**Kick-off memo: interactive robot dinosaur toy**

We make small electric drives and plastic parts for other brands. We now want a toy of our own to fill our lines in spring: a robot T. rex for children from three years. It rolls across the floor, turns its head, opens and shuts its mouth, waves its arms, wags its tail, growls and lights its eyes.

**Volume and cost.** 100,000 a year, at no more than €10 each ex works, without cells. Every different part costs us tooling and a changeover.

**Size.** 240 to 300 mm tall, at most 300 mm long and 170 mm wide. No more than 650 g with cells.

**Power.** 4.5 V from three AAA cells (IEC LR03). One set should last an hour of play, with the motors running a third of the time.

**Movement**
- At least 0.08 m/s on hard floors, forward and back, with steering, and up a 5 degree slope.
- Head: 20 degrees to each side.
- Mouth: opens 30 degrees.
- Arms: at least 10 degrees up and down.
- Tail tip: at least 10 mm to each side.

**Senses.** It notices a hand 50 mm in front of its face and tells left from right. It also obeys our existing infrared handset from behind.

**Safety and rough play**
- EN 71-1 and EN 62115, including the drop tests.
- The mouth may close on a finger with no more than 3 N at the teeth.
- Fingers must not reach the moving parts inside.
- The cells are reached only with a tool, and the fastener stays with its cover.
- Children will hold the wheels, head and jaw while they run, and will force the arms and legs. Nothing may break.
- It must withstand 30 N in any direction on the head or back, 10 N at a hand, and 5 N sideways at the tail's tip.

Materials, processes and suppliers are open.

## Design

### What a child's hand and three small cells demand

The limit of 650 g is 6.4 N. With 30 N pressed down on the head, each foot carries (30 + 6.4)/2 = 18 N. Three AAA cells limit the number of motors, and the €10 limits it further. Hands will stall every drive, so each needs a part that slips.

### Four motors for seven movements

| Question | Chosen | Alternative | Why it loses |
|---|---|---|---|
| Arms and tail | Moved by the neck's gear | Three more motors | 3 × 0.20 = 0.60 A on top of 1.04 A, and three more gearboxes |
| Travel | One motor for each rear wheel | One motor on a common axle | It cannot steer, and the axle would tie together legs that stand 92 mm apart |
| Reduction | Four stages, 105:1 | One worm stage | A 105-tooth wheel of module 0.5 is 53 mm across; the road wheel is 24 mm |
| Mouth | Cam opens, spring shuts | Crank drives both ways | The 70 N mm clutch would allow 70/8.2 × 25/32 = 6.7 N at the rear teeth |
| Position | One switch each for neck and jaw | Encoders | More parts and leads than the cost aim allows |

The 1.04 A is four motors at 0.20 A, the speaker at 0.15 A and the sensor board at 0.09 A.

### One gearbox, used four times

A gearbox needs seven kinds of moulding. Four different designs would need 28, so all four drives share one. A 130-size motor drives a crown gear and three spur stages of 10 and 32 teeth: 3.2⁴ = 105. The motors are wound for 10,500 rpm at 4.5 V, which turns the output at 100 rpm. A winding for 8000 rpm would draw only 0.15 A instead of 0.20 A, but the toy would be too slow once the cells sag below about 4 V. Three of its acetal gears turn on still 2 mm steel pins. Inside the output gear, a click clutch slips at about 70 N mm (an estimate, to be tested).

| Axis | Torque needed | Running torque | Clutch |
|---|---|---|---|
| Each rear wheel | 6.4 N × (sin 5° + 0.05) × 12 mm / 2 = 5 N mm | 30 N mm | 70 N mm |
| Neck, 3.8:1 more | 1.9 N × sin 17° × 40 mm × sin 25° = 9 N mm, plus friction, arms and tail | 100 N mm | about 240 N mm |
| Jaw cam | 42 × 8.2/(25 − 8.2) = 21 N mm at most | 30 N mm | 70 N mm |

The 3 mm output shaft carries the road wheel 5.6 mm from the middle of its bearing. At 18 N that is 101 N mm, or 38 MPa, which is easy for steel.

### A mouth that cannot bite

The cam's 4 mm pin runs on an 8.2 mm throw, 25 mm from the hinge. It swings the jaw's lever by asin(10.2/25) + asin(6.2/25) = 38 degrees. The return spring has nearly seven coils of 0.8 mm wire, wound 100 degrees when the mouth is wide open: 206,000 × 0.8⁴ × 100/(3667 × 8 × 6.9) = 42 N mm. At the rearmost lower tooth, 32 mm out, that is 1.3 N.

A second spring holds the lever to the jaw. It gives when a hand forces the mouth shut against the cam. Cheeks, throat walls and a skirt behind the palate are meant to keep fingers from both springs.

### The neck moves more than the head

The neck post is a 16 mm tube that leans 17 degrees forward and turns in two bearings of the torso. Ten leads run through it. The worst 30 N acts 133 mm from the upper bearing, where a groove narrows the tube to 13.8 mm: 3990 N mm / 173 mm³ = 23 MPa. Acetal yields near 65 MPa, but the groove's corners are drawn sharp, which raises the stress there; they need a radius.

The neck gear carries a pin below and behind each shoulder, 25 mm from its axis. At 25 degrees of turn, one arm sinks 13 degrees and the other rises 20. A 1.5 mm wire, 9.7 mm from the same axis, pulls a horn 20.2 mm long on the tail's root. The tail swings about 10 degrees, which moves its tip about 17 mm.

### Four wheels on one floor

On rigid legs, four wheels would rock. Each leg therefore swings 10 degrees about its hip, and a preloaded spring brings it back to level. The spring's rate of 2.65 N/mm, compressed 4 mm at a radius of 21.5 mm, gives 228 N mm. An upper body of 3.9 N, even 50 mm ahead of the hips, loads the pair with 195 N mm against 456. But the toy's own weight cannot swing a leg: 3.2 N on a front wheel, 45 mm ahead of the hip, gives only 144 N mm against 228. It will still rock on an uneven floor until a weaker preload is found that also holds the upper body.

The head reaches 88 mm ahead of the front axle, and the wheelbase is only 58 mm. The cells therefore lie low in the rear belly. A nub under each middle claw, 2 mm above the floor, catches the toy after about 5 degrees of pitch.

### Skin, soft spikes and running parts

At 100,000 a year, moulding pays for nearly every shape.

| Pieces | Material | Process and what it asks |
|---|---|---|
| Body, head, limb and tail shells, jaw, collar, feet, battery box and door, gearbox cases | ABS | Injection moulding; shells part on their seams, walls mostly 1.5 to 1.8 mm, most ribs 1.1 mm, draft |
| Lower teeth, nostril inserts | ABS | Injection moulding; side cores for the hinge holes, nostrils drawn along their bores |
| Crests, upper teeth, claws, tongue | PVC, soft | Injection moulding; flanges, keys or pegs hold them |
| Eyes, rear window | PC | Injection moulding; passes light |
| Gears, clutches, cam, levers, neck post, hip pivots, tail links, hubs | Acetal | Injection moulding; runs on steel and ABS |
| Tyres | TPE | Injection moulding; stretched on |
| Output shafts | C10C steel | Cold heading, then knurling |
| Springs, tail rod | Spring steel | Coiling and wire bending |
| Two boards | FR4 | Etching and reflow |

Bought parts are the motors, speaker, switches, LEDs, phototransistors, contacts, steel pins, washers, the door's screw with its nut and retainer, and 48 tapping screws in two sizes.

### Wires, assembly and service

Each wheel motor's leads pass through its hollow hip. The passage is 5.2 by 7 mm, so the plug can be fitted beforehand. Leads on the right side have a loop, so that they are plugged in before the shells close.

Gearboxes are built first, then legs. Legs and arms go onto each torso half. The mouth is joined to the neck post, and the head closes round it. Battery box, speaker, tail link and head are laid into the left torso half, the tail rod is hooked in, and the right half closes over them. Tail, cells and door come last. Torso and head open from the right side with nine screws, one of which lies under the tail ring.

### Check against the brief

| Target | Verdict |
|---|---|
| Size | Met: 268 mm long (at most 300), 152 wide (170), 270 tall (240 to 300) |
| 650 g | Met on estimate: budget 510 g; the pieces add up to about 580 g |
| 4.5 V, three AAA | Met |
| One hour of play | To be tested: (0.80 + 0.15)/3 + 0.09 = 0.41 A on average |
| 0.08 m/s, 5 degree slope | To be tested: at 4.5 V, π × 24 × 100/60 = 126 mm/s unloaded and about 122 on the slope. If each cell still gives 1.1 V after an hour of play (an estimate), 126 × 3.3/4.5 − 4 = 88 mm/s remain on the slope; below about 3.0 V it is less than 80 |
| Steering | To be tested: the rear wheels can run at different speeds, but the front tyres must slide sideways in a turn. If the large head presses them down too hard for that, the rear tyres slide instead, and the toy turns at only 46²/(46² + 58²) = 39% of the full rate |
| Head 20, mouth 30 degrees | Met: 25 degrees each way; 38 degrees |
| Arms 10 degrees, tail tip 10 mm | Met: at least 13 degrees; about 17 mm |
| Growl, lit eyes | Speaker and eye LEDs are drawn; loudness to be tested to EN 71-1 |
| Hand at 50 mm, handset | To be tested; each nostril has its own emitter and detector |
| Bite under 3 N | Met by calculation: 1.3 N |
| Finger access, EN 71-1, EN 62115, drops | To be tested |
| Cells behind a tool | Met: captive screw |
| Stalled or forced parts | To be tested: clutches, sprung hips and levers give |
| 30, 10 and 5 N | Not shown: the neck post's 23 MPa leaves out its sharp groove, and the tail link's 36 MPa the twist of 5 N × 48 mm from the raised tip. Both, the shoulders, the body's ribs and the jaw's hinge pin, which also carries the head, must be worked out, then tested |
| €10 | Not costed: parts, assembly and tooling must be priced before moulds are ordered; the shared gearbox, four motors and lack of encoders serve it |

Weak spots:
- The gearbox noses stand only 1.9 mm above the floor, so carpet is out.
- The large head leaves little reserve against pitching forward, and little load on the driven wheels; the centre of gravity must be worked out before release.
- Wheels run on timing alone, and neck and jaw are corrected only when they pass their switches.
- There are 53 kinds of moulding, so tooling is the largest cost risk.

design.py (build123d, millimetres) builds the pieces and their assembly, and ends with product, the parts list, where each made piece names the folder of its shop programs. Part 1 of 4:

FILE: design.py
"""Interactive robot dinosaur: a moulded toy T. rex that rolls on two driven feet, turns its head, snaps its jaw, waves its arms and wags its tail."""

from bisect import bisect
from functools import cache
from itertools import accumulate, pairwise
from math import acos, asin, atan2, copysign, cos, degrees, dist, exp, hypot, inf, pi, radians, sin, sqrt, tan
from typing import NamedTuple

from build123d import *


# The shells are drawn in side view: x rearward from the front wheels, y up from the floor, z out from the seam to the left.
SIDE = Location(Plane.XZ)
WALL, LIMB_WALL = 1.8, 1.5
RIB = 1.1
DRAFT = 0.6  # ribs, bosses and bores
SHUT_OFF = 3.1  # edges of openings, where the halves of a mould slide shut on each other
LEAN = 0.06  # a skin leans in from its parting line by this share of its shoulder
GAP = 0.15  # round a piece that is trapped between shells
DEEP = 50  # further than any skin stands from its seam

# ---------------------------------------------------------------- axes
WHEEL_D, WHEEL_WIDTH, WHEELBASE, RIM_D, TYRE_BORE, TREAD_RIBS = 24, 6, 58, 19, 18.5, 28
LEG_Y = 46  # from the middle to the seam of a thigh and the middle of a foot
HIP, HIP_SWING = (45, 68), 10
SHOULDER, ARM_Y, ARM_RISE, ARM_DROP, RIGHT_ARM_RAISED = (-4, 128), 39.4, 25, 15, 7
NECK_LEAN, NECK_SWING = 17, 25
NECK = Pos(6.5, 145) * Rot(0, 0, NECK_LEAN)  # y along the neck, from the foot of the collar
HINGE, JAW_SLOPE, GAPE = (11, 175), 20, 38
JAW = Pos(*HINGE) * Rot(0, 0, JAW_SLOPE)  # x along the open jaw
JAW_SHUT = JAW * Rot(0, 0, -GAPE)
TAIL_LEAN, TAIL_SWING = 11, 12
TAIL_ROOT = Pos(94.5, 97) * Rot(0, 0, TAIL_LEAN)  # y along the pivot, in the plane of the rim
TAIL_END = Pos(117, 103) * Rot(0, 0, TAIL_LEAN)
UPRIGHT = Rot(-90, 0, 0)  # stands a piece's z along a frame's y

# ---------------------------------------------------------------- skins
# Outlines: x, y and the width of the rounded shoulder there.
HEAD_OUTLINE = [(47.5, 211, 19), (45, 227, 17), (39.5, 238, 14), (31, 247.5, 11), (20, 254, 9), (7, 256.5, 9), (-6, 255, 10), (-17, 252, 12), (-28, 250.5, 13), (-42, 251.5, 14),
                (-56, 253, 16), (-67, 252, 20), (-76, 247.5, 24), (-82, 241, 27), (-86.5, 230, 28), (-88, 219, 27), (-85.5, 207, 22), (-78, 193, 17), (-60, 179, 19), (-38, 169, 22),
                (-14, 162, 24), (5, 161, 24), (19, 164.5, 24), (30, 173, 23), (39, 184, 22), (45.5, 197, 20)]
HEAD_WIDTH = [(-90, 26.5), (-70, 29), (-55, 30.5), (-40, 29.7), (-25, 32), (-10, 36.3), (5, 39), (22, 39.5), (48, 38.5)]
HEAD_RIDGES = [(3.2, 4.5, ((-27, 240), (-13, 245.5), (2, 248.5), (15, 244.5), (23, 235), (28, 226))),  # brow
               (1.3, 5, ((-66, 244), (-50, 243), (-32, 241))),  # edge of the snout
               (2.4, 9, ((-12, 197), (5, 194), (21, 201), (28, 211))),  # cheek
               (-1.6, 8, ((-30, 228), (-31, 215), (-27, 205))),  # hollow before the eye
               (1.2, 6, ((-69, 240), (-74, 230))),  # swell of the nostril
               (1.0, 4.4, ((-50, 191), (-36, 188), (-23, 186.5), (-13, 187), (-6, 182)))]  # upper lip
# Folds of the skin: height, half width, points.
HEAD_FOLDS = [(1.5, 2.6, ((-30, 235), (-23, 235.8), (-16.5, 238), (-8, 241))),  # the upper lid runs out toward the snout
              (1.5, 2.8, ((14, 235), (19.5, 230), (24.5, 225), (31, 222))),  # and behind the eye
              (0.9, 2.6, ((-56, 194.6), (-40, 190.4), (-27, 188.2), (-16, 187.8), (-10.5, 186.5), (-5, 182), (1.5, 175)))]  # roll of the upper lip
EYE_CENTRE, EYE_Z, EYE_TOE_IN, EYE_BULGE = (2, 225.5), 36.5, 0.12, 5.5
EYE_OUTLINE = [(19, 224), (15, 231), (8, 236.5), (-1, 239), (-9.5, 237.5), (-14, 233.5), (-15, 228), (-13, 220.5), (-7, 214.5), (2, 212), (10, 214), (16, 218.5)]
LID_CREASE = [(25, 223), (19, 233), (11.5, 240.5), (0, 243), (-12, 241), (-20.5, 234.5), (-22, 227), (-20.5, 218), (-13, 208.5), (0, 204.5), (12, 206.5), (20.5, 213.5)]
# Share of the way from crease to eye, how far it follows the face, and rise.
LID_ROLL = [(-0.2, 0, -4.6), (-0.1, 0.7, -2), (0.02, 0.9, 0.1), (0.24, 0.75, 1.6), (0.54, 0.42, 2.2), (0.84, 0.15, 1.8), (1.1, 0.03, 0.9), (1.35, 0, -0.1)]
LIP = [(-92, 214), (-82, 207.5), (-73.5, 201.5), (-62, 195.5), (-49, 190.5), (-36, 187.5), (-23, 186), (-17, 186), (-12, 185.4), (-7, 181.5), (0.5, 173.5)]
CHEEK_EDGE = [(8, 167.5), (13, 166), (17, 165)]

# Rows of a limb: foot on the back (x, y), foot on the belly (x, y), half width, fullness.
TORSO = [(33.5, 157, -23, 139.5, 30, 2), (37.5, 152.5, -23.2, 132, 31.5, 2), (43, 150, -24, 118, 35.5, 2.05), (48.5, 148, -23, 101, 39.5, 2.1), (54, 146, -17.5, 82.5, 42, 2.15),
         (60, 143.5, -5.5, 66.5, 43, 2.2), (65, 141.5, 10, 54.5, 43, 2.2), (70, 139.5, 30, 46.5, 42, 2.2), (74.5, 137.5, 52, 44, 39, 2.2), (79, 135.3, 74, 47.5, 34, 2.15),
         (83.5, 132.7, 90, 54.7, 28.5, 2.1), (88.5, 128.5, 100.3, 64.5, 25.5, 2), (95, 122, 105.3, 72.8, 21.5, 2)]
TAIL_RING = [(85.3, 134.4, 99.7, 59.9, 31.7, 2.07), (88, 133.2, 102, 61.9, 31.4, 2.07), (92, 130, 105, 65.6, 29.8, 2.06), (97.5, 126.5, 110, 71.2, 26.5, 2), (105, 124.7, 116, 76.5, 21.5, 2),
             (112.5, 123.7, 121, 81.7, 18.5, 2), (119, 121.5, 125.8, 87, 16, 2)]
TAIL_TIP = [(110.3, 128.1, 120.2, 76.7, 23.9, 2), (118, 126.4, 127, 83.7, 22.2, 2), (127, 128, 140, 96, 18.3, 2), (137.5, 131.7, 153.5, 107.5, 15, 2), (148, 138.2, 165, 120, 12, 2),
            (158.5, 147.7, 173.8, 134, 9.5, 2), (167.3, 157.5, 179, 149.5, 6.7, 2), (172, 162, 180.4, 157, 4.9, 2), (175, 163.8, 180.2, 161, 3.1, 2), (177.4, 164.1, 179, 163.2, 0.9, 2)]
TAIL_BEAD = [(-1.3, -0.3), (-0.5, 0.35), (0.4, 0.7), (1.3, 0.55), (2.1, -0.4)]  # x from the pivot, rise
ARM = [(3.4, 129.6, 3.5, 128, 0.8, 2), (1.5, 133.7, 2.3, 123.7, 4.3, 2), (-3, 135.4, -1, 119.8, 6.1, 2), (-10, 133.7, -7, 115.5, 6.6, 2), (-17, 130, -15, 112, 6.3, 2),
       (-21.3, 126.8, -22, 110.3, 5.6, 2), (-23.2, 126, -27.3, 110.2, 5.2, 2), (-25.3, 127.4, -31.5, 115, 5.4, 2), (-28.5, 130.2, -34.7, 121, 4.9, 2), (-31.3, 133.6, -36.8, 124.6, 4.5, 2),
       (-35.5, 136, -39.2, 126, 5.2, 2), (-41.5, 135, -42.7, 126.3, 5.1, 2), (-48, 130.7, -47.5, 125, 3.6, 2), (-52.5, 125.9, -51.5, 123.2, 1.9, 2), (-54.6, 123.4, -53.9, 122.4, 0.7, 2)]

THIGH_OUTLINE = [(79.3, 69), (77.3, 80.5), (70.5, 90.5), (58.5, 97.6), (45, 99.8), (31, 97), (19.7, 90), (12.8, 79.3), (11.2, 68), (13.7, 55.3), (20.6, 44.5), (29, 37), (33, 27), (37, 14),
                 (50, 8), (63, 14), (67.3, 26), (68.4, 36), (71.4, 45), (76.8, 56.4)]
THIGH_CENTRE = (45, 70)
THIGH_OUT = [(0, 13.5), (34, 14.8), (48, 16.5), (70, 18), (100, 15.6)]  # height above the floor, depth of the outer half
THIGH_IN = 15
ANKLE_Z = 34

FOOT_SEAM_Z, SOLE_Z, SOLE_CHEEK = 17, 5, 9.8
FOOT_OUTLINE = [(77.4, 0, 12), (75.5, 12, 13), (69, 21, 13), (57, 25, 13), (40, 26, 12), (22, 28, 10), (8, 30, 9), (0, 29.5, 9), (-4.3, 25, 11), (-5, 18.5, 12), (-6.6, 13.2, 9),
                (-11.5, 11.5, 7.5), (-17, 10.5, 8), (-19.8, 5.5, 10), (-20.2, 0, 11)]
FOOT_CENTRE = (18, 0)
FOOT_TOP = 12.5  # above the seam
FOOT_RIDGES = [(5.2, 13, ((-14, 0), (10, 0), (30, 0))),  # instep
               (4, 10, ((-6, 0), (-1, 0))),  # middle knuckle
               (4.6, 10, ((2, 23), (9, 23))), (4.6, 10, ((2, -23), (9, -23))),  # side knuckles
               (7.5, 14, ((48, 0), (61, 0)))]  # rise to the ankle
TOES = [(-17, 0), (-1, 20.4), (-1, -20.4)]  # the flat fronts that carry the claws
CLAW_Z, CLAW_KEY_FOOT, CLAW_KEY_TOP = 8.5, 10.5, 22
MIDDLE_CLAW = [(1, 10, 22.3), (-3, 10, 21.5), (-7, 9.2, 19), (-11, 7.5, 15.3), (-14, 5, 11), (-15.8, 2.6, 6.5), (-16.4, 0.8, 3)]  # x, half width, height
SIDE_CLAW = [(1, 8.1, 19.8), (-3, 8.05, 19.3), (-7.3, 7.4, 17), (-11.2, 6, 13.3), (-13.9, 4, 9), (-15.4, 2.1, 5), (-15.9, 0.7, 2.4)]

# The jaw, in its own frame: plan outline, height of the lip, and the level of the keel under it.
JAW_OUTLINE = [(7, 0), (5.5, 12), (-2, 21), (-12, 26), (-26, 29), (-42, 29), (-60, 28.7), (-76, 26.5), (-89, 20.7), (-98, 11.5), (-101.8, 0)]
JAW_LIP = [(-104, 3), (-92, -0.5), (-79, -3), (-65, -4), (-50, -3.5), (-35, -2), (-20, 0), (8, 0)]
KEEL = -15.5
JAW_WING = [(4, 166.8), (13.5, 165), (22, 163)]  # the rim behind the corner of the open mouth

# Crests: x and the height of the top; then x and the height of the back that they stand on.
HEAD_CREST = [(-28, 250.8), (-20, 258.5), (-13.5, 264.7), (-9, 266.9), (-6.3, 265), (-4.6, 262.4), (-0.5, 266.2), (6.3, 270), (9.8, 267.8), (11.8, 263.6), (16.4, 266.7), (20.6, 268), (23, 265.5),
              (24.6, 260.3), (28, 261.4), (31, 262.2), (32.9, 259.6), (34.3, 254), (37.3, 254.2), (39.4, 251), (40.3, 244), (40.8, 238.5)]
HEAD_CREST_BACK = [(-34, 250.5), (-28, 250.3), (-17, 251.7), (-6, 254.7), (7, 256.2), (20, 253.7), (31, 247.2), (39.5, 237.7), (43, 231)]
BACK_CREST = [(40.5, 151.6), (48, 156.7), (56, 159.8), (59.2, 157.9), (61.6, 154.2), (66.3, 155.8), (72.3, 156.7), (75.1, 153.5), (77.4, 147.3), (81.5, 145.3), (84.2, 143.8), (85.7, 139.5), (86.6, 133.5)]
BACK_CREST_BACK = [(36, 153), (43, 150), (54, 146), (65, 141.5), (74.5, 137.5), (83.5, 132.8), (90, 128)]
CREST_HALF, CREST_FLANGE, HEAD_CREST_DROP, BACK_CREST_DROP = 7, 9.5, 2.8, 3.7  # half widths; how far each flange lies under the skin

COLLAR = [(31.8, 0), (31.7, 1.6), (30.3, 4.2), (27.6, 8.8), (24.3, 13.3), (21.3, 16.4), (18.5, 17.5)]  # radius, height

TONGUE = [(-28.5, 0, 5), (-29, 10, 4), (-33, 15, 4), (-48, 15.3, 5), (-64, 14.3, 5), (-76, 11, 5), (-83, 5.5, 4), (-84.5, 0, 4)]
TRAY = [(-8.6, 18.1), (-24, 20.7), (-38, 21.3), (-50, 21), (-66, 20), (-78, 17.4), (-87, 12), (-91.6, 5), (-92.2, 0)]
TRAY_Z, TRAY_THICK = -6.6, 1.6
PALATE = [(-33, 24.5), (-42, 25.5), (-62, 25.2), (-74, 23.8), (-84, 20.3), (-93, 13.3), (-98, 5.5), (-98.8, 0)]
PALATE_Z = 6.5
# The throat is shut against fingers by a skirt behind the palate, a wall from each cheek to the neck, and a rib of the head outside each cheek.
SKIRT, THROAT_WALL, THROAT_RIM = (-27.6, -25.6, 16.6, 0), (-20.1, -18.3, 8.6, 14.5), (2.3, -0.6)  # front, back, half width, foot; front, back, inner edge, top; width, top
# Teeth of one side: x, y, height of the tip, length of the root, heading.
LOWER_TEETH = [(-89.2, 3.7, 4.4, 6.6, 80), (-85.2, 10.1, 3.8, 7.4, 42), (-77, 14.9, 5, 10.4, 22), (-66.4, 17.3, 1.8, 10.2, 7), (-56.2, 18.2, 1.4, 9.6, 3), (-46.4, 18.5, 2, 9.4, 1), (-36.8, 18.3, 3, 9, 0)]
UPPER_TEETH = [(-95.4, 4.2, -2, 7.4, 73), (-90.2, 12, -3.6, 9, 43), (-81.6, 18.3, -7.1, 10.4, 26), (-71.6, 21.6, -6.6, 9.8, 11), (-61.6, 22.7, -6.8, 9.6, 3), (-51.6, 23, -6.3, 9.6, 1), (-41.6, 23, -5.2, 9.6, 0)]
TOOTH_THICK = 4
CHEEK = [(-32, TRAY_Z), (-31.5, 1.5), (-28, 5), (-24.6, 10.5), (-23.5, 19.4), (-14.5, 19), (-10.8, 11), (-9, 1), (-8.7, TRAY_Z)]
CHEEK_Y, CHEEK_TOE, HINGE_ARM_Y, HINGE_ARM_THICK = 20, 8, 12.3, 2.6
NOSTRIL = Pos(-72.5, 235.6) * Rot(0, 0, 60)
NOSTRIL_SIZE, NOSTRIL_FLANGE, NOSTRIL_FACE = (14, 5.4), 1.3, 1.9
NOSTRIL_SEAT = Location(Plane((-72.5, 235.6, 19), (0.5, 0.866, 0), (-0.5, 0.29, 0.82)))
NOSTRIL_AIM = NOSTRIL_SEAT * Rot(0, 0, 35) * Rot(-40, 0, 0)  # z is the way that the diodes look, 20 degrees from straight ahead
NOSTRIL_DIMPLE = [((12.4, 5.4), -0.4, 1.5), ((22, 14.4), 2.8, 5.6)]  # floor and mouth: size, how far ahead, and height above the seat
DIODE_TIPS, DIODE_LENGTH, DIODE_FLANGE = [(1.8, 0.6, 1.1), (-3, 0.6, 1.1)], 5.16, 1
REAR_WINDOW = Pos(45.8, 224) * Rot(0, 0, 12)  # x outward
REAR_WINDOW_SIZE, REAR_FLANGE = (13, 6.6), (-3.9, -2.7)


# ---------------------------------------------------------------- fastenings
class Screw(NamedTuple):
    d: float
    length: float
    head: float
    head_height: float
    pilot: float
    boss: float


BIG, SMALL = Screw(2.6, 8, 4.9, 2.16, 2.05, 5), Screw(2.2, 6.5, 4.2, 1.83, 1.75, 4.2)  # pan-head tapping screws


class Fixing(NamedTuple):
    """A boss in one half and a well in the other. They meet at joint, counted from the seam toward the boss; grip is half the thickness of a piece that they hold between them."""
    x: float
    y: float
    screw: Screw
    joint: float = -1.2
    grip: float = 0


def holding(point, screw, grip):
    return Fixing(*tuple(point)[:2], screw, -grip - 1.2, grip)


# ---------------------------------------------------------------- the gearbox of all four drives
# x from the output to the motor, z along the output; the lid lies above z = 0.
MODULE, PINION_TEETH, WHEEL_TEETH, SHIFT, THINNING = 0.5, 10, 32, 0.3, 0.03
STAGE = WHEEL_TEETH / PINION_TEETH  # four stages: 105 to 1
GEAR_STEP = MODULE * (PINION_TEETH + WHEEL_TEETH) / 2
THIRD_X, SECOND_X, CROWN_X = GEAR_STEP, 2 * GEAR_STEP, 3 * GEAR_STEP
SECOND_Z, THIRD_Z, OUTPUT_Z, CROWN_Z = -1.5, 1.2, 3.7, -4.7  # undersides
GEAR_WIDTH, PINION_WIDTH, MOTOR_PINION_WIDTH, OUTPUT_WIDTH, CROWN_RADII, CROWN_TOP = 2, 3.7, 4, 3.2, (7.9, 9), 0.8
PINION_X, MOTOR_X, MOTOR_LENGTH, TAG_X, TAG_Y = 38.9, 44.8, 25, 67.5, 4
MOTOR_NOSE, MOTOR_HEEL, MOTOR_SHAFT = (6.15, 1.7), (10, 2.3), (9.4, 3.6)  # FA-130: diameter and length of its two hubs; its shaft before and behind the can
# Each output gear holds a click clutch, which slips at about 0.07 N m: four spring arms whose teeth lie in notches of its rim.
CLUTCH_R, CLUTCH_NOTCHES, CLUTCH_RISE, CLUTCH_RAMP, CLUTCH_ARM, CLUTCH_WEB, CLUTCH_SLEEVE = 5.8, 10, 0.25, 30, (4.6, 5.5), 0.9, 5.2
CASE_WALL, CASE_FLOOR, CASE_HALF, NOSE_R, CASE_R, CASE_END = 1.3, 7.7, 9.2, 10.1, 11.7, 71.2
STEP_X, STEP_Z = 13, -3.3  # the base steps in beside the wheel
EAR_X, EAR_HALF, MOUNT_X, MOUNT_Z, PEG_X = 76.5, 1.5, 35.8, 11.6, -5.5
CASE_LUGS, CASE_PEGS = [(9.8, 12.4), (9.8, -12.4)], [(41.3, 8.9), (41.3, -8.9)]
SHAFT_D, OUTPUT_D, PRESS, RUN, END_PLAY = 2, 3, 0.08, 0.1, 0.2
SHAFT_TOP, SHORT_OUTPUT, LONG_OUTPUT = 9.1, 19, 29
HUB_Z = SHAFT_TOP - SHORT_OUTPUT  # the outer face of a wheel or crank

LEG_DRIVE = Pos(WHEELBASE, WHEEL_D / 2) * Rot(0, 0, 105.5)
CRANK_BEARING, CRANK_REACH, CRANK_THROW, CRANK_PIN_D, CRANK_ARM = 87, 25, 8.2, 4, (4.8, 2.4)
JAW_DRIVE = Pos(*HINGE) * Rot(0, 0, CRANK_BEARING) * Pos(CRANK_REACH, 0) * Rot(0, 0, 150 - CRANK_BEARING)
LEVER_ANGLE = CRANK_BEARING + degrees(asin((CRANK_THROW + CRANK_PIN_D / 2) / CRANK_REACH))  # the lever's face, with the mouth wide open
LEVER_LENGTH, LEVER_DEPTH, LEVER_FOOT, LEVER_Z = 35, 4, 6.3, (-8.4, -10.8, -13.6)  # z: inner face, step, outer face
LEVER_PIN, LEVER_PIN_D, LEVER_SOCKET = (-1.7, 9.4), 3.4, -1.4  # z of the floor of the socket that holds the lever in the neck post until the hinge pin is in
NECK_MODULE, NECK_PINION_TEETH, NECK_GEAR_TEETH, NECK_GEAR_Y, NECK_GEAR_WIDTH = 1, 10, 38, -25, 4.5
NECK_DRIVE_X, NECK_DRIVE_Y = -NECK_MODULE * (NECK_PINION_TEETH + NECK_GEAR_TEETH) / 2 - 0.1, -40
NECK_DRIVE = NECK * Pos(NECK_DRIVE_X, NECK_DRIVE_Y) * Rot(90, 0, 0)
NECK_R, NECK_TOP, NECK_GROOVE_R, NECK_FLAT, NECK_KEY, NECK_STOP = 8, 40, 6.9, 7, (15, 2.2), 28
NECK_LUG_TIP = 2.6  # bevelled, so that it lies flat on its stops
NECK_SECTOR, NECK_CAM, NECK_RAMP = 9, (11, 12.2), (-4, 8)  # teeth of the neck gear; the two radii of its cam, and the angles of the ramp between them
PINION_FLANGE = (15, -0.3, -1.7)  # diameter, top, underside
WAVE_R, WAVE_Y, WAVE_BALL = 25, -38, 3.6  # the two round-ended pins that hang from the neck gear and lift the arms
ROD_D, ROD_BEND, ROD_R, ROD_KNEE, ROD_HOOKS = 1.5, 2.2, 9.7, (17, -2.5), (6.5, 9)  # the push rod from the neck gear to the tail; its knee lies behind and outside its front hook
HORN, HORN_HALF = (-8.2, 0, -20.2), 1.7  # where the rod takes hold of the tail's root

# Detector switches tell the controller which way the head looks, and when the mouth is shut. The origin is the middle of the free plunger's nose, and x runs into the body.
DETECTOR_BODY, DETECTOR_NOSE, DETECTOR_TRAVEL, DETECTOR_PIP, DETECTOR_EYE, DETECTOR_EAR = (1.8, 8.8, 2.8, 1.8), 1.5, 1.6, 4, 11.6, 1.6  # body: front, back, half width, half thickness
NECK_SWITCH = NECK * Pos(NECK_CAM[0] + DETECTOR_NOSE - 0.1, NECK_GEAR_Y + NECK_GEAR_WIDTH / 2)
JAW_SWITCH = Pos(*HINGE, HUB_Z + CRANK_ARM[1] / 2) * Rot(0, 0, CRANK_BEARING) * Pos(CRANK_REACH, 0) * Rot(0, 0, -104) * Pos(CRANK_THROW + CRANK_ARM[0] / 2 + DETECTOR_NOSE - 1, 0)

# ---------------------------------------------------------------- pivots
HIP_PAD, HIP_D, HIP_SCREW_R = 30.5, 18, 4.9
HIP_PEG, HIP_PEG_D, HIP_PASSAGE = (0, -5.4), 3.2, (5.2, 7, 1)  # the passage takes a JST PHR-2 plug: width, height, and how far its middle lies above the axis
HIP_NECK = LEG_Y - THIGH_IN - HIP_PAD + WALL + 0.2  # from the thigh to the flange of its pivot
HIP_SPRING, HIP_SPRING_R = (0.7, 6, 14, 18), 21.5  # wire, outside, fitted, free; it holds the leg level with 0.23 N m
HIP_SPRING_Z = HIP_PAD - WALL - HIP_SPRING[1] / 2 - 0.1
HIP_TOWER = (5.2, 13.2, 15.6)  # half width, inner and outer face of the post that carries the pivot's two fingers
SHOULDER_PAD, SHOULDER_PAD_D, SHOULDER_D, SHOULDER_DEPTH, SHOULDER_STUB = 31.4, 15.6, 10, 5, 13.2
SHOULDER_KEY, SHOULDER_KEY_R, SHOULDER_KEY_LENGTH = 16, 6.4, 3.6  # three keys: half their angle
SPIGOT_D, SPIGOT_FLAT, ARM_LEVER_WIDTH, ARM_LEVER_LENGTH, LEAF = 6.6, 2.6, 4.5, 39, (5.4, 6.3)  # leaf: inner and outer radius
HIP_BOWL = [(27.5, HIP_PAD), (31.3, 33.5), (33.4, 37), (34.5, 40), (35.2, 44), (35.7, 50)]  # radius, height
SHOULDER_BOWL = [(8.2, SHOULDER_PAD), (10, 33), (11, 35.5), (11.6, 39), (11.9, 44)]
LINK_HALF, LINK_PIN_D = 1.2, 3.6
ROOT_SPAN, END_SPAN, ROOT_TONGUE, END_TONGUE = 12, 8.5, 12, 9
ROOT_HOLES, END_HOLES = [(15, 15), (15, -15)], [(14, 12.5), (17.4, -6.2)]
TAIL_SPRING, TAIL_SPRING_X = (0.6, 5, 19, 20.4), -9.5  # it spans the pivot of the tip, so that a swing bends and shortens it
HINGE_D, HINGE_PIN, HINGE_HOLE, HINGE_HUB, HINGE_POST = 3, 40, 3.2, 6.2, (3.6, 9)  # a post stands on each hinge arm: its depth and height
HINGE_TIGHT, RETURN_SEAT = 4.4, (8.4, 3.4)  # z to which the neck post grips the pin; diameter and z of the shoulder that keeps the return spring on its hook
COIL_R, HOOK_HEIGHT, HOOK_END, HOOK_BEND = 4, 6.8, 13.3, 1.3  # both springs on the hinge


class Torsion(NamedTuple):
    """From its hook at the height z it winds inward, anticlockwise in side view if way is 1."""
    wire: float
    coils: int
    z: float
    way: int
    leg: float
    preload: float


RETURN_SPRING = Torsion(0.8, 6, 10.1, -1, 14, 100)  # shuts the jaw with 25 N mm, twice its weight
LEVER_SPRING = Torsion(0.9, 4, -7.7, 1, 8.4, 50)  # holds the lever to the jaw with 45 N mm, and gives when a hand shuts the mouth against the cam

# ---------------------------------------------------------------- electrics
BELLY = Pos(65, 45.5) * Rot(0, 0, 14)  # y into the body
CELL_LENGTH, CELL_PITCH, CELL_Y = 44.3, 11.7, 15  # AAA (IEC LR03)
POCKET = (24.5, 17.2, 20.5)  # half length, half width, floor
BOX_TOP, BOX_RIBS_X, DOOR_SCREW_X, DOOR_SEAT, DOOR_TAB, TAB_END = 22, (6, 15.5), -30.4, 11.3, (7.5, 7.6), 27.1
DOOR_BOSS, DOOR_NUT, DOOR_SCREW = 12.8, 16.2, (2.5, 8, 5, 1.9, 3.7)  # screw: thread, length, head, and diameter and length of its waist
NUT_HEIGHT, NUT_SLOT = 2, 1.6  # ISO 4032 M2.5; the slot across its boss takes a rib of each torso half
NUT_TOP = DOOR_NUT + NUT_HEIGHT
DOOR = [(25.8, 0), (25.8, 17.4), (-26, 17.4), (-26, 8), (-35.2, 5), (-35.2, 0)]
CONTACT_THICK, CONTACT_PIP, CONTACT_SLOT = 0.4, 0.7, 1
BOARD_SIZE, BOARD_THICK, BOARD_Y, BOARD_HOLES = (48, 38), 1.6, 27.5, [(-20.5, -15.5), (20.5, 15.5)]
MAIN_BOARD = BELLY * Pos(0, BOARD_Y) * UPRIGHT
# Sockets: x, y on the board, and the way that their row of pins runs.
MAIN_SOCKETS = {"battery": (19.5, -12, 0), "left wheel": (1.3, -14.7, 0), "neck": (8.7, -14.7, 0), "right wheel": (8.7, 14.7, 180), "jaw": (1.3, 14.7, 180), "speaker": (-20.5, 13, 90),
                "head": (-20.3, -1, 90), "neck switch": (-13, -15.3, 0)}
SENSOR_SIZE, SENSOR_KEYS = (26, 30), (-3.5, 5.5)
SENSOR_BOARD = Pos(28.5, 215) * UPRIGHT
SENSOR_SOCKETS = {"head": (-9.7, 0, 90), "left eye": (-3, -8.7, 0), "right eye": (-3, 8.7, 180), "left nostril": (4.3, -8.9, 0), "right nostril": (4.3, 8.9, 180), "jaw switch": (-4.2, 0, 90)}
SWITCH = Pos(95.9, 59.3) * Rot(0, 0, 42)
SWITCH_BODY, SWITCH_Y, SWITCH_TRAVEL = (5, 4.5, 10), 2.6, 2
CHEST = Pos(-10.1, 71.8) * Rot(0, 0, -54)
SPEAKER_D, SPEAKER_Y, SPEAKER_RIM = 27, 6.5, 2.5

NECK_EYE, NECK_EYE_HALF = (20.5, 185.5), 6
PALATE_EYES, PALATE_HOLES = [(-75, 17.5), (-48, 14)], (BIG.boss + 0.25, 2.6)
HEAD_FIXINGS = [holding((JAW_DRIVE * Pos(EAR_X, 0)).position, BIG, EAR_HALF), holding((JAW_SHUT * Pos(*PALATE_EYES[0])).position, BIG, 1.2), Fixing(23.5, 233, BIG, 12), holding(NECK_EYE, BIG, NECK_EYE_HALF)]
TORSO_FIXINGS = [Fixing(41, 141.5, BIG), Fixing(83, 119.5, BIG),
                 Fixing(-17.3, 106, BIG), Fixing(7.5, 63.5, BIG), Fixing(99.2, 76.5, BIG)]  # two on the belly and one under the tail ring
RING_FIXINGS = [holding((TAIL_ROOT * Pos(*hole)).position, SMALL, LINK_HALF) for hole in ROOT_HOLES]
TIP_FIXINGS = [*[holding((TAIL_END * Pos(*hole)).position, SMALL, LINK_HALF) for hole in END_HOLES], Fixing(165, 137, SMALL)]
THIGH_FIXING = Fixing(*tuple((LEG_DRIVE * Pos(EAR_X, 0)).position)[:2], BIG, -9, EAR_HALF)
SHIN_FIXING = Fixing(*tuple((LEG_DRIVE * Pos(MOUNT_X, 0)).position)[:2], BIG, -MOUNT_Z)
INNER_FIXINGS = [Fixing(22, 61, SMALL, -2), Fixing(69, 63, SMALL, -2)]  # from the side of the torso
FOOT_FIXINGS = [Fixing(18, 0, SMALL), Fixing(56, 17.5, SMALL), Fixing(56, -17.5, SMALL)]
TRAY_SCREWS, TRAY_REST, TONGUE_PEGS, ARM_PEGS = (-72, -53), -38, (-79, -36), [(-15, 121), (-38.5, 130.8)]
FLOOR = 1.8  # under the head of a screw


# ---------------------------------------------------------------- curves, lofts and drafted features

def polar(radius, angle):
    return Vector(radius * cos(radians(angle)), radius * sin(radians(angle)))


def bearing(way):
    return degrees(atan2(way.Y, way.X))


def spot(frame, x=0, y=0, z=0):
    """Where a point of that frame lies."""
    return (frame * Pos(x, y, z)).position


def glide(rows, knots, at):
    """The row at a place between the knots, on a smooth curve through all rows."""
    k = min(max(bisect(knots, at) - 1, 0), len(knots) - 2)
    step = knots[k + 1] - knots[k]
    t = min(max((at - knots[k]) / step, 0), 1)

    def slope(i, column):
        sides = [(knots[j + 1] - knots[j], rows[j + 1][column] - rows[j][column]) for j in (i - 1, i) if 0 <= j < len(rows) - 1]
        return sum(rise / run ** 2 for run, rise in sides) / sum(1 / run for run, _ in sides)

    return [(1 + 2 * t) * (1 - t) ** 2 * a + t * t * (3 - 2 * t) * b + step * t * (1 - t) * ((1 - t) * slope(k, c) - t * slope(k + 1, c))
            for c, (a, b) in enumerate(zip(rows[k], rows[k + 1]))]


def table(rows, x):
    """The second column of a table at x in its first."""
    return glide(rows, [r[0] for r in rows], x)[1]


def even(rows, count, closed=False, columns=2):
    """So many rows at even steps along the curve through the given ones."""
    rows = [rows[-1], *rows, *rows[:2]] if closed else rows
    knots = [0, *accumulate(dist(a[:columns], b[:columns]) for a, b in pairwise(rows))]
    first, last = (knots[1], knots[-2]) if closed else (0, knots[-1])
    return [glide(rows, knots, first + (last - first) * k / (count - (not closed))) for k in range(count)]


def nearest(line, x, y):
    """Distance from a point to a run of rows, in units of their third column if they have one."""
    best = inf
    for a, b in pairwise(line):
        dx, dy = b[0] - a[0], b[1] - a[1]
        t = min(max(((x - a[0]) * dx + (y - a[1]) * dy) / (dx * dx + dy * dy), 0), 1)
        best = min(best, hypot(x - a[0] - t * dx, y - a[1] - t * dy) / (a[2] + t * (b[2] - a[2]) if len(a) > 2 else 1))
    return best


@cache
def crest_line(points):
    return even(points, 5 * len(points))


def relief(ridges, x, y):
    """What the ridges (height, width, points) add to a skin at a point."""
    return sum(height * exp(-(nearest(crest_line(points), x, y) / width) ** 2) for height, width, points in ridges)


def shoulder(t, fullness):
    """How far a skin has risen from its parting line at t, the share of its shoulder's width."""
    t = min(t, 1)
    low, high = 0.0, 1.0
    for _ in range(24):
        rise = (low + high) / 2
        low, high = (rise, high) if LEAN * rise + (1 - LEAN) * (1 - (1 - rise ** fullness) ** (1 / fullness)) < t else (low, rise)
    return rise


def toward(outline, centre, inner):
    """For each point of an outline, where its spoke to the centre crosses an inner loop."""
    bearings = sorted((atan2(y - centre[1], x - centre[0]), dist((x, y), centre)) for x, y in even(inner, 90, True))
    bearings = [(a + turn, r) for turn in (-2 * pi, 0, 2 * pi) for a, r in bearings]
    turns = [atan2(p[1] - centre[1], p[0] - centre[0]) for p in outline]
    return [(centre[0] + table(bearings, a) * cos(a), centre[1] + table(bearings, a) * sin(a)) for a in turns]


def between(outer, inner, share):
    return [(a[0] + (b[0] - a[0]) * share, a[1] + (b[1] - a[1]) * share) for a, b in zip(outer, inner)]


def inset(outline, by):
    """An anticlockwise loop of close points, moved inward."""
    ways = [Vector(a[1] - b[1], b[0] - a[0]).normalized() for a, b in zip([outline[-1], *outline], [*outline[1:], outline[0]])]
    return [(p[0] + by * n.X, p[1] + by * n.Y) for p, n in zip(outline, ways)]


def under(rings, wall):
    """The rings one wall further in; the first and the last stay flat."""
    out = []
    for k, ring in enumerate(rings):
        before, after = rings[max(k - 1, 0)], rings[min(k + 1, len(rings) - 1)]
        ways = [(ring[(i + 1) % len(ring)] - ring[i - 1]).cross(after[i] - before[i]).normalized() for i in range(len(ring))]
        out.append([p - n * wall for p, n in zip(ring, ways)])
    out[0] = [Vector(p.X, p.Y, q.Z) for p, q in zip(out[0], rings[0])]
    out[-1] = [p - Vector(0, 0, wall) for p in rings[-1]]
    return out


def hoop(ring):
    return Wire([Edge.make_spline(ring, periodic=True, parameters=list(range(len(ring) + 1)))])


def dome(rings, ruled=False):
    """A solid lofted through closed rings, of which the first and the last are flat."""
    return Solid.make_loft([hoop(ring) for ring in rings], ruled)


def level(outline, z):
    return [Vector(p[0], p[1], z) for p in outline]


def vault(arches):
    """A solid lofted through arches that stand on one plane."""
    roof = Shell.make_loft([Wire([Edge.make_spline(a, parameters=list(range(len(a))))]) for a in arches]).face()
    edges = roof.edges().sort_by(lambda e: abs((e @ 0.5).Z - arches[0][0].Z))
    chords = [Edge.make_line(e @ 0, e @ 1) for e in edges[2:]]
    ends = [Face(Wire([e, chord])) for e, chord in zip(edges[2:], chords)]
    return Solid(Shell([roof, Face(Wire([*edges[:2], *chords])), *ends])).fix()


def limb(rows, wall=0.0, count=28):
    """Half a limb on the plane XY. A row is an arch: its two feet (x, y, x, y), its height and its fullness. With wall: the room inside."""
    rows, arches = even(rows, count, columns=5), []
    for k, row in enumerate(rows):
        before, after = rows[max(k - 1, 0)], rows[min(k + 1, count - 1)]
        a, b = Vector(*row[:2]), Vector(*row[2:4])
        across = (b - a).normalized()
        runs = [Vector(after[i] - before[i], after[i + 1] - before[i + 1]) for i in (0, 2)]
        a, b = (p + across * way * wall / max(across.cross(run.normalized()).length, 0.5) for p, way, run in zip((a, b), (1, -1), runs))
        height = row[4] - wall * hypot(1, 2 * (after[4] - before[4]) / (runs[0] + runs[1]).length)
        arch = []
        for i in range(17):
            c, s = cos(i * pi / 16), sin(i * pi / 16) * (i < 16)
            r = (abs(c) ** row[5] + s ** row[5]) ** (-1 / row[5])
            arch.append((a + b) / 2 + (a - b) / 2 * (r * c * (1 - LEAN * r * s)) + Vector(0, 0, height * r * s))
        arches.append(arch)
    return vault(arches)


def cone(x, y, d, z0, z1, draft=DRAFT):
    """Round, d across at z0, and wider toward z1 by the draft (narrower if that is negative)."""
    far = d / 2 + abs(z1 - z0) * tan(radians(draft))
    base = Plane((x, y, z0), (1, 0, 0), (0, 0, copysign(1, z1 - z0)))
    return Solid.make_cone(d / 2, far, abs(z1 - z0), base) if draft else Solid.make_cylinder(d / 2, abs(z1 - z0), base)


def prism(corners, z0, z1, draft=DRAFT):
    """A polygon at z0 that grows toward z1 by the draft."""
    near = level(corners, z0)
    if sum(a.cross(b).Z for a, b in pairwise([*near, near[0]])) < 0:
        near.reverse()
    normals = [(b - a).normalized().cross(Vector(0, 0, 1)) for a, b in pairwise([*near, near[0]])]
    grow = abs(z1 - z0) * tan(radians(draft))
    far = [p + (m + n) * (grow / (1 + m.dot(n))) + Vector(0, 0, z1 - z0) for p, m, n in zip(near, [normals[-1], *normals], normals)]
    sides = [[near[i - 1], near[i], far[i], far[i - 1]] for i in range(len(near))]
    return Solid(Shell([Face(Wire.make_polygon(side)) for side in (near, far, *sides)])).fix()


def block(x0, x1, y0, y1, z0, z1, draft=DRAFT):
    return prism([(x0, y0), (x1, y0), (x1, y1), (x0, y1)], z0, z1, draft)


def band(curve, corners, z0, z1, slant=(0, 0)):
    """A smooth curve closed by straight lines, drawn from z0 to z1; slant is its drift for each millimetre."""
    points = level(curve, z0)
    outline = Wire([Edge.make_spline(points), *Wire.make_polygon([points[-1], *level(corners, z0), points[0]], close=False).edges()])
    return Solid.extrude(Face(outline), Vector(*slant, 1) * (z1 - z0))


def extrude_slot(length, width, z0, z1, taper=0):
    with BuildPart() as slot:
        with BuildSketch(Plane.XY.offset(z0)):
            SlotOverall(length, width)
        extrude(amount=z1 - z0, taper=taper)
    return slot.part


def drafted(sketch, z0, z1, draft=DRAFT):
    """A sketch at z0 that grows toward z1 by the draft."""
    return extrude(Pos(0, 0, z0) * sketch, abs(z1 - z0), (0, 0, z1 - z0), taper=-draft, mode=Mode.PRIVATE)


def turned(profile):
    """Rows (radius, y) turned about the Y axis."""
    return Solid.revolve(Face(Wire.make_polygon(level(profile, 0))), 360, Axis.Y)


def oval(length, width, count=24):
    return [(length / 2 * cos(2 * pi * k / count), width / 2 * sin(2 * pi * k / count)) for k in range(count)]


def both_sides(half):
    """An outline from one half of it, which starts and ends on the X axis."""
    return [*half, *[(p[0], -p[1], *p[2:]) for p in half[-2:0:-1]]]


def beside(line, by):
    """A run of points, moved to its right."""
    ways = [Vector(b[1] - a[1], a[0] - b[0]).normalized() for a, b in zip([line[0], *line], [*line[1:], line[-1]])]
    return [(p[0] + by * n.X, p[1] + by * n.Y) for p, n in zip(line, ways)]


def sector(inner, outer, start, stop, z0, z1):
    """Part of a ring about the origin, between two angles."""
    middle = (start + stop) / 2
    arcs = [Edge.make_three_point_arc(*[polar(r, a) + Vector(0, 0, z0) for a in (start, middle, stop)]) for r in (inner, outer)]
    return Solid.extrude(Face(Wire([*arcs, *[Edge.make_line(arcs[0] @ t, arcs[1] @ t) for t in (0, 1)]])), (0, 0, z1 - z0))


def rod(a, b, d):
    a, b = Vector(a), Vector(b)
    return Solid.make_cylinder(d / 2, (b - a).length, Plane(a, z_dir=b - a))


def height_of(body, x, y):
    return max(point.Z for point, _ in body.find_intersection_points(Axis((x, y, -1), (0, 0, 1))))


def handed(shape, side):
    return shape if side > 0 else shape.mirror(Plane.XY)


def gear_outline(teeth, module, shift=0.0, phase=0.0):
    """Involute teeth of 20 degrees; one is centred on the angle phase. A wheel, which has the negative shift, gets round roots."""
    pressure, pitch = radians(20), teeth * module / 2
    base, root, tip = pitch * cos(pressure), pitch + (shift - 1.25) * module, pitch + (shift + 1) * module
    thick = module * (pi / 2 + 2 * shift * tan(pressure)) - THINNING * module / MODULE

    def half(r):
        a = acos(min(base / r, 1))
        return degrees(thick / 2 / pitch + tan(pressure) - pressure - tan(a) + a)

    start, edges = max(base, root), []
    flank = [start, (start + tip) / 2, tip]
    for k in range(teeth):
        a, b = phase + 360 * k / teeth, phase + 360 * (k + 1) / teeth
        edges += [Edge.make_three_point_arc(*[polar(r, a + way * half(r)) for r in flank]) for way in (-1, 1)]
        edges.append(Edge.make_line(polar(tip, a - half(tip)), polar(tip, a + half(tip))))
        gap = [polar(start, a + half(start)), polar(root, a + half(start)), polar(root, b - half(start)), polar(start, b - half(start))]
        edges += [Edge.make_three_point_arc(gap[0], polar(root, (a + b) / 2), gap[3])] if shift < 0 else [Edge.make_line(*ends) for ends in pairwise(gap)]
    return Face(Wire(edges))


# ---------------------------------------------------------------- moulded shells

class Form(NamedTuple):
    """A shell that stands on its parting, with the cavity above it and the core below."""
    skin: Part
    room: Part
    ribs: list = ()  # ribs and bosses: they run out to the skin, and may stand past the parting
    notches: list = ()  # seats and holes that open toward the core
    windows: list = ()  # openings and wells that open toward the cavity
    parting: Part = None  # all that lies below the parting, where that isn't the plane XY


def hollow(form):
    """The room inside a shell, less its ribs."""
    with BuildPart() as room:
        add(form.room)
        if form.ribs:
            add(form.ribs, mode=Mode.SUBTRACT)
        if form.notches:
            add(form.notches)
    return room.part


def pegs(form):
    """What the ribs of a shell have below its parting."""
    if form.parting:
        stubs = [rib.intersect(form.parting) for rib in form.ribs]
    else:
        stubs = [rib.split(Plane.XY, Keep.BOTTOM) for rib in form.ribs if rib.bounding_box().min.Z < -0.01]
    stubs = [solid for stub in stubs if stub for solid in stub.solids()]
    if not stubs:
        return []
    with BuildPart() as below:
        add(stubs)
        if form.notches or form.windows:
            add([*form.notches, *form.windows], mode=Mode.SUBTRACT)
    return below.part.solids()


def moulding(form, side=1):
    """The shell itself; side -1 gives its mirror image."""
    room, stubs = hollow(form), pegs(form)
    with BuildPart() as shell:
        add(form.skin)
        if form.parting:
            add(form.parting, mode=Mode.SUBTRACT)
        if form.windows:
            add(form.windows, mode=Mode.SUBTRACT)
        add(room, mode=Mode.SUBTRACT)
        if stubs:
            add(stubs)
    return handed(shell.part, side)


def bosses(fixings, room):
    """Ribs and notches of the half that the screws bite into."""
    ribs, notches = [], []
    for x, y, screw, joint, grip in fixings:
        ribs.append(cone(x, y, screw.boss, joint, DEEP, 0.55))
        if grip:
            ribs.append(block(x - screw.boss / 2 - 1.3, x + screw.boss / 2 + 1.3, y - RIB / 2, y + RIB / 2, grip, DEEP))
        notches.append(cone(x, y, screw.pilot, joint, min(joint + 9 * screw.pilot, height_of(room, x, y) - 1), -0.55))
    return ribs, notches


def wells(fixings):
    """Ribs, notches and windows of the half that the screws pass through. Each well has a socket for the nose of its boss."""
    ribs, notches, windows = [], [], []
    for x, y, screw, joint, grip in fixings:
        mouth = grip or -joint - 1.2
        ribs.append(cone(x, y, screw.head + 2.4, mouth, DEEP, 0.55))
        notches.append(cone(x, y, screw.boss + GAP, -joint, mouth, 0.55))
        windows.append(cone(x, y, screw.head + 0.4, FLOOR - joint, DEEP, 0.55) + cone(x, y, screw.d + 0.25, -joint, FLOOR - joint, 0))
    return ribs, notches, windows


def fastened(fixings, room, bitten):
    return (*bosses(fixings, room), []) if bitten else wells(fixings)


def cradle(frame, x, half, floor, top):
    """A rib across the x of a frame, with a notch for something that reaches half to each side and up to floor."""
    return frame * block(x - RIB / 2, x + RIB / 2, -half - 3, half + 3, top, DEEP) - frame * block(x - 2, x + 2, -half - GAP, half + GAP, floor, top - 1)


def detector_posts(frame):
    """Ribs and notches that carry a detector switch: a post for its pip, one for its screw, and a web."""
    seat = DETECTOR_BODY[3]
    ribs = [cone(DETECTOR_PIP, 0, 3.2, seat, DEEP, 0.55), Pos(DETECTOR_EYE, 0) * Rot(0, 0, 180) * cone(0, 0, SMALL.boss, seat, DEEP, 0.55),
            block(DETECTOR_PIP, DETECTOR_EYE, -RIB / 2, RIB / 2, seat + 0.4, DEEP, 0.52)]
    return [frame * rib for rib in ribs], [frame * cone(DETECTOR_PIP, 0, 1.6, seat, seat + 2, 0), frame * cone(DETECTOR_EYE, 0, SMALL.pilot, seat, seat + 12, -0.55)]


# ---------------------------------------------------------------- skins

def eye_level(x):
    return EYE_Z + EYE_TOE_IN * (x - EYE_CENTRE[0])


def closed(outline):
    rim = even(outline, 120, True)
    return [*rim, rim[0]]


def face_height(rim, x, y, wall=0.0):
    return (table(HEAD_WIDTH, x) + relief(HEAD_RIDGES, x, y) - 1.05 * wall) * shoulder(nearest(rim, x, y), 2.1)


@cache
def head_body(wall=0.0):
    """From the seam to a flat round the eye. With wall: the room inside, whose flat is the seat of the eye."""
    rim = even(HEAD_OUTLINE, 120, True)
    rim = [(*p, row[2] - wall) for p, row in zip(inset(rim, wall), rim)]
    outline = inset(even(HEAD_OUTLINE, 80, True), wall)
    flat = toward(outline, EYE_CENTRE, inset(even(EYE_OUTLINE, 36, True), -2.2 if wall else 1.5))

    def height(x, y):
        near = exp(-(nearest([*flat, flat[0]], x, y) / 3.2) ** 2)
        return near * (eye_level(x) - (wall or 0.5)) + (1 - near) * face_height([*rim, rim[0]], x, y, wall)

    return dome([level(outline, 0), *[[Vector(x, y, height(x, y)) for x, y in between(outline, flat, sin(0.43 * pi * k / 20) ** 2 / sin(0.43 * pi) ** 2)] for k in range(1, 21)]])


def eyelids():
    """A roll between the crease and the eye."""
    rim, crease = closed(HEAD_OUTLINE), even(LID_CREASE, 36, True)
    eye, roots = toward(crease, EYE_CENTRE, EYE_OUTLINE), [face_height(rim, x, y) - eye_level(x) for x, y in crease]
    return dome([[Vector(x, y, eye_level(x) + root * follow + rise) for (x, y), root in zip(between(crease, eye, share), roots)] for share, follow, rise in LID_ROLL])


def fold(body, height, half, points):
    """A low roll that lies on a skin, and sinks into it at both ends."""
    spots = [max(body.find_intersection_points(Axis((x, y, -1), (0, 0, 1))), key=lambda hit: hit[0].Z) for x, y in even(points, 11)]
    rings = []
    for k, (at, normal) in enumerate(spots):
        along = spots[min(k + 1, 10)][0] - spots[max(k - 1, 0)][0]
        section = Plane(at + normal * ((height + 0.2) * sin(pi * k / 10) - 0.2 - half), normal.cross(along), normal.cross(along).cross(normal))
        rings.append([section.from_local_coords((x, y, 0)) for x, y in oval(2.4 * half, 2 * half, 12)])
    return dome(rings)


@cache
def torso_body(wall=0.0):
    return limb(TORSO, wall)


@cache
def thigh_rings(outer):
    rim, outline = closed([(x, y, min(24, 12 + max(y - 38, 0) / 2)) for x, y in THIGH_OUTLINE]), even(THIGH_OUTLINE, 44, True)
    if not outer:
        turns = [k * pi / 16 for k in range(9)]
        return [level(inset(outline, 10 * (1 - cos(a) + LEAN * sin(a))), THIGH_IN * sin(a)) for a in turns]
    crown = toward(outline, THIGH_CENTRE, [(THIGH_CENTRE[0] + x, THIGH_CENTRE[1] + y) for x, y in oval(8, 8)])
    shares = [1 - cos(k * pi / 28) for k in range(1, 14)]
    middle = [[Vector(x, y, table(THIGH_OUT, y) * shoulder(nearest(rim, x, y), 2.1)) for x, y in between(outline, crown, share)] for share in shares]
    return [level(outline, 0), *middle, level(crown, table(THIGH_OUT, THIGH_CENTRE[1]))]


def foot_outline():
    return even(both_sides(FOOT_OUTLINE), 84, True)


@cache
def foot_rings():
    rim, outline = closed(both_sides(FOOT_OUTLINE)), foot_outline()
    crown = toward(outline, FOOT_CENTRE, [(FOOT_CENTRE[0] + x, y) for x, y in oval(2, 1)])
    top = lambda x, y: FOOT_TOP + relief(FOOT_RIDGES, x, y)
    shares = [1 - cos(k * pi / 36) for k in range(1, 18)]
    middle = [[Vector(x, y, top(x, y) * shoulder(nearest(rim, x, y), 2)) for x, y in between(outline, crown, share)] for share in shares]
    return [level(outline, 0), *middle, level(crown, top(*FOOT_CENTRE))]


@cache
def foot_skin(wall=0.0):
    """With wall: the room inside."""
    rings = under(foot_rings(), wall) if wall else foot_rings()
    skirt = [[Vector(p.X + k * (p.X - q.X) / 2, p.Y + k * (p.Y - q.Y) / 2, -1.5 * k) for p, q in zip(*rings[:2])] for k in (3, 2, 1)]
    return dome(skirt + rings).split(Plane.XY)


def sole_skin(wall=0.0):
    """Upside down, from the seam to the floor. With wall: the room inside."""
    outline, turns = foot_outline(), [k * pi / 14 for k in range(8)]
    floor = [(FOOT_CENTRE[0] + (x - FOOT_CENTRE[0]) * (0.94 if x < FOOT_CENTRE[0] else 0.9), y * 0.68) for x, y, _ in outline]
    outline, floor = inset(outline, wall), inset(floor, wall / 2)
    return dome([level(between(outline, floor, 1 - cos(a) + 0.1 * sin(a)), (FOOT_SEAM_Z - SOLE_Z - wall) * sin(a)) for a in turns])


def jaw_skin(wall=0.0):
    """Upside down, with z from the level of the hinge; it runs up past the lip."""
    outline = even(both_sides(JAW_OUTLINE), 48, True)
    keel = [(-46 + (x + 48) * 0.5, y * 0.3) for x, y in outline]
    dish = [(0.012, 0), (0.022, 0.14), (0.055, 0.27), (0.115, 0.39), (0.18, 0.54), (0.28, 0.71), (0.42, 0.85), (0.6, 0.94), (0.8, 0.985), (1, 1)]
    lip = [-table(JAW_LIP, x) for x, _ in outline]
    skirt = [[Vector(x, y, -8 + (z + 8) * k / 5) for (x, y), z in zip(between(outline, keel, 0.002 * k + 0.002), lip)] for k in range(5)]
    rings = skirt + [[Vector(x, y, z + (-KEEL - z) * depth) for (x, y), z in zip(between(outline, keel, share), lip)] for share, depth, _ in even([(*row, k) for k, row in enumerate(dish)], 19, columns=3)]
    return dome(under(rings, wall) if wall else rings).split(Plane.XY.offset(-6))


def crest_half(tops, x):
    """Half the width of a crest at its root."""
    along = (x - tops[0][0] + 0.05) / (tops[-1][0] - tops[0][0] + 0.1)
    return CREST_HALF * sqrt(min(along / 0.3, 1) * (2 - min(along / 0.3, 1))) * sqrt(min((1 - along) * 9, 1) * (2 - min((1 - along) * 9, 1)))

def crest_skin(tops, back, wall=0.0):
    """With z up. With wall: the room inside."""
    first, last, floor, arches = tops[0][0], tops[-1][0], min(z for _, z in back) - 6 - wall, []
    rows = [(x, table(tops, x), crest_half(tops, x)) for x in (first + (last - first) * k / 120 for k in range(121))]
    if wall:
        soft = lambda x: sum(table(tops, x + k) for k in range(-3, 4)) / 7
        rows = [(x, soft(x) - 2 * wall, crest_half(tops, x) - wall) for x, *_ in rows if first + 6.5 < x < last - 2.6]
    for x, top, half in even(rows, 60, columns=3):
        root = min(table(back, x) - wall, top - 1.5)
        skirt = [Vector(x, half + 0.02 * (root - z), z) for z in (floor + (root - floor) * k / 4 for k in range(4))]
        cap = [Vector(x, half * cos(k * pi / 10), root + (top - root) * (0.4 * k / 5 * (2 - k / 5) + 0.6 * sin(k * pi / 10))) for k in range(6)]
        side = [p + Vector(0.03 * (p.Z - root) * (0.5 - (x - first) / (last - first)), 0) for p in skirt + cap]
        arches.append([*side, *[Vector(p.X, -p.Y, p.Z) for p in side[-2::-1]]])
    return vault(arches)


def claw_skin(rows, wall=0.0):
    return limb([(x, half, x, -half, height, 2.2) for x, half, height in rows], wall, 14)


def eye_skin(wall=0.0):
    """With wall: the room inside."""
    outline = inset(even(EYE_OUTLINE, 36, True), GAP + wall)
    round_top = toward(outline, EYE_CENTRE, [(EYE_CENTRE[0] + x, EYE_CENTRE[1] + y) for x, y in oval(2.4, 2)])
    rows = [(0, -4.5), (0.005, -3), (0.01, -1.5), (0.025, 0), *[(s, EYE_BULGE * (1 - (1.07 - s) ** 2 / 1.1)) for s in (0.11, 0.22, 0.35, 0.5, 0.66, 0.83, 1)]]
    return dome([[Vector(x, y, eye_level(x) - wall + rise) for x, y in between(outline, round_top, share)] for share, rise in rows])


# ---------------------------------------------------------------- head

def crest_flange(tops, back, drop, room=0.0):
    """In side view: the flange of a crest, which lies under the skin."""
    upper, lower = (Edge.make_spline(level(beside(even(back, 16), by), 0)) for by in (drop - room, drop + 1.5 + room))
    outline = Wire([upper, lower, *[Edge.make_line(upper @ t, lower @ t) for t in (0, 1)]])
    half = CREST_FLANGE + room
    return Solid.extrude(Pos(0, 0, -half) * Face(outline), (0, 0, 2 * half)) & block(tops[0][0] + 3 - room, tops[-1][0] - 4 + room, 0, 300, -DEEP, DEEP, 0)


def crest_parting(back, drop):
    return beside(even(back, 16), drop + 1.4)


def crest_seat(tops, back, drop, stations):
    """Ribs and notches that trap a crest in the seam."""
    xs = [tops[0][0] + (tops[-1][0] - tops[0][0]) * (1 - cos(k * pi / 24)) / 2 for k in range(25)]
    plan = [Vector(xs[0] - 0.4, 0, -1), *[Vector(x + 0.2 * (2 * k / 24 - 1), 0, crest_half(tops, x) + 0.3) for k, x in enumerate(xs)][1:-1], Vector(xs[-1] + 0.4, 0, -1)]
    low = min(y for _, y in back) - 4
    slot = Solid.extrude(Pos(0, low) * Face(Wire([Edge.make_spline(plan), Edge.make_line(plan[-1], plan[0])])), (0, 40, 0))
    slot &= band(beside(back, drop + 2), [(back[-1][0] + 9, back[-1][1]), (back[-1][0] + 9, low + 45), (back[0][0] - 1, low + 45)], -2, 12, (0, 0.02))
    ribs = [block(x - RIB / 2, x + RIB / 2, table(back, x) - drop - 5.5, table(back, x) + 2, CREST_HALF + 0.6, DEEP) for x in stations]
    return ribs, [slot, crest_flange(tops, back, drop, GAP)]


def crest_form(tops, back, drop):
    """With z up."""
    flange = SIDE * crest_flange(tops, back, drop)
    line = [(back[0][0] - 30, back[0][1] - drop - 1), *crest_parting(back, drop)]
    below = band(line[1:], [(line[-1][0] + 30, line[-1][1]), (line[-1][0] + 30, 50), (line[0][0], 50), line[0]], -60, 60)
    return Form(crest_skin(tops, back) + flange, crest_skin(tops, back, WALL), parting=SIDE * below)


def head_crest_form():
    return crest_form(HEAD_CREST, HEAD_CREST_BACK, HEAD_CREST_DROP)


def make_head_crest():
    return moulding(head_crest_form())


def collar_room():
    """The collar with running room."""
    top = COLLAR[-1][1]
    return NECK * turned([(0, -1), (33, -1), (32.3, 2), (28.3, 9), (24.9, 13.8), (21.6, 17.2), (18.5, top + 0.6), (0, top + 1.2)])


def nostril_outline(more=0.0):
    return [spot(NOSTRIL, x, y) for x, y in oval(NOSTRIL_SIZE[0] + 2 * more, NOSTRIL_SIZE[1] + 2 * more)]


def tapered(outline, z0, z1, grow):
    """A closed smooth outline at z0 that has grown by so much at z1."""
    points = [tuple(p)[:2] for p in outline]
    return dome([level(points, z0), level(inset(points, -grow), z1)], True)
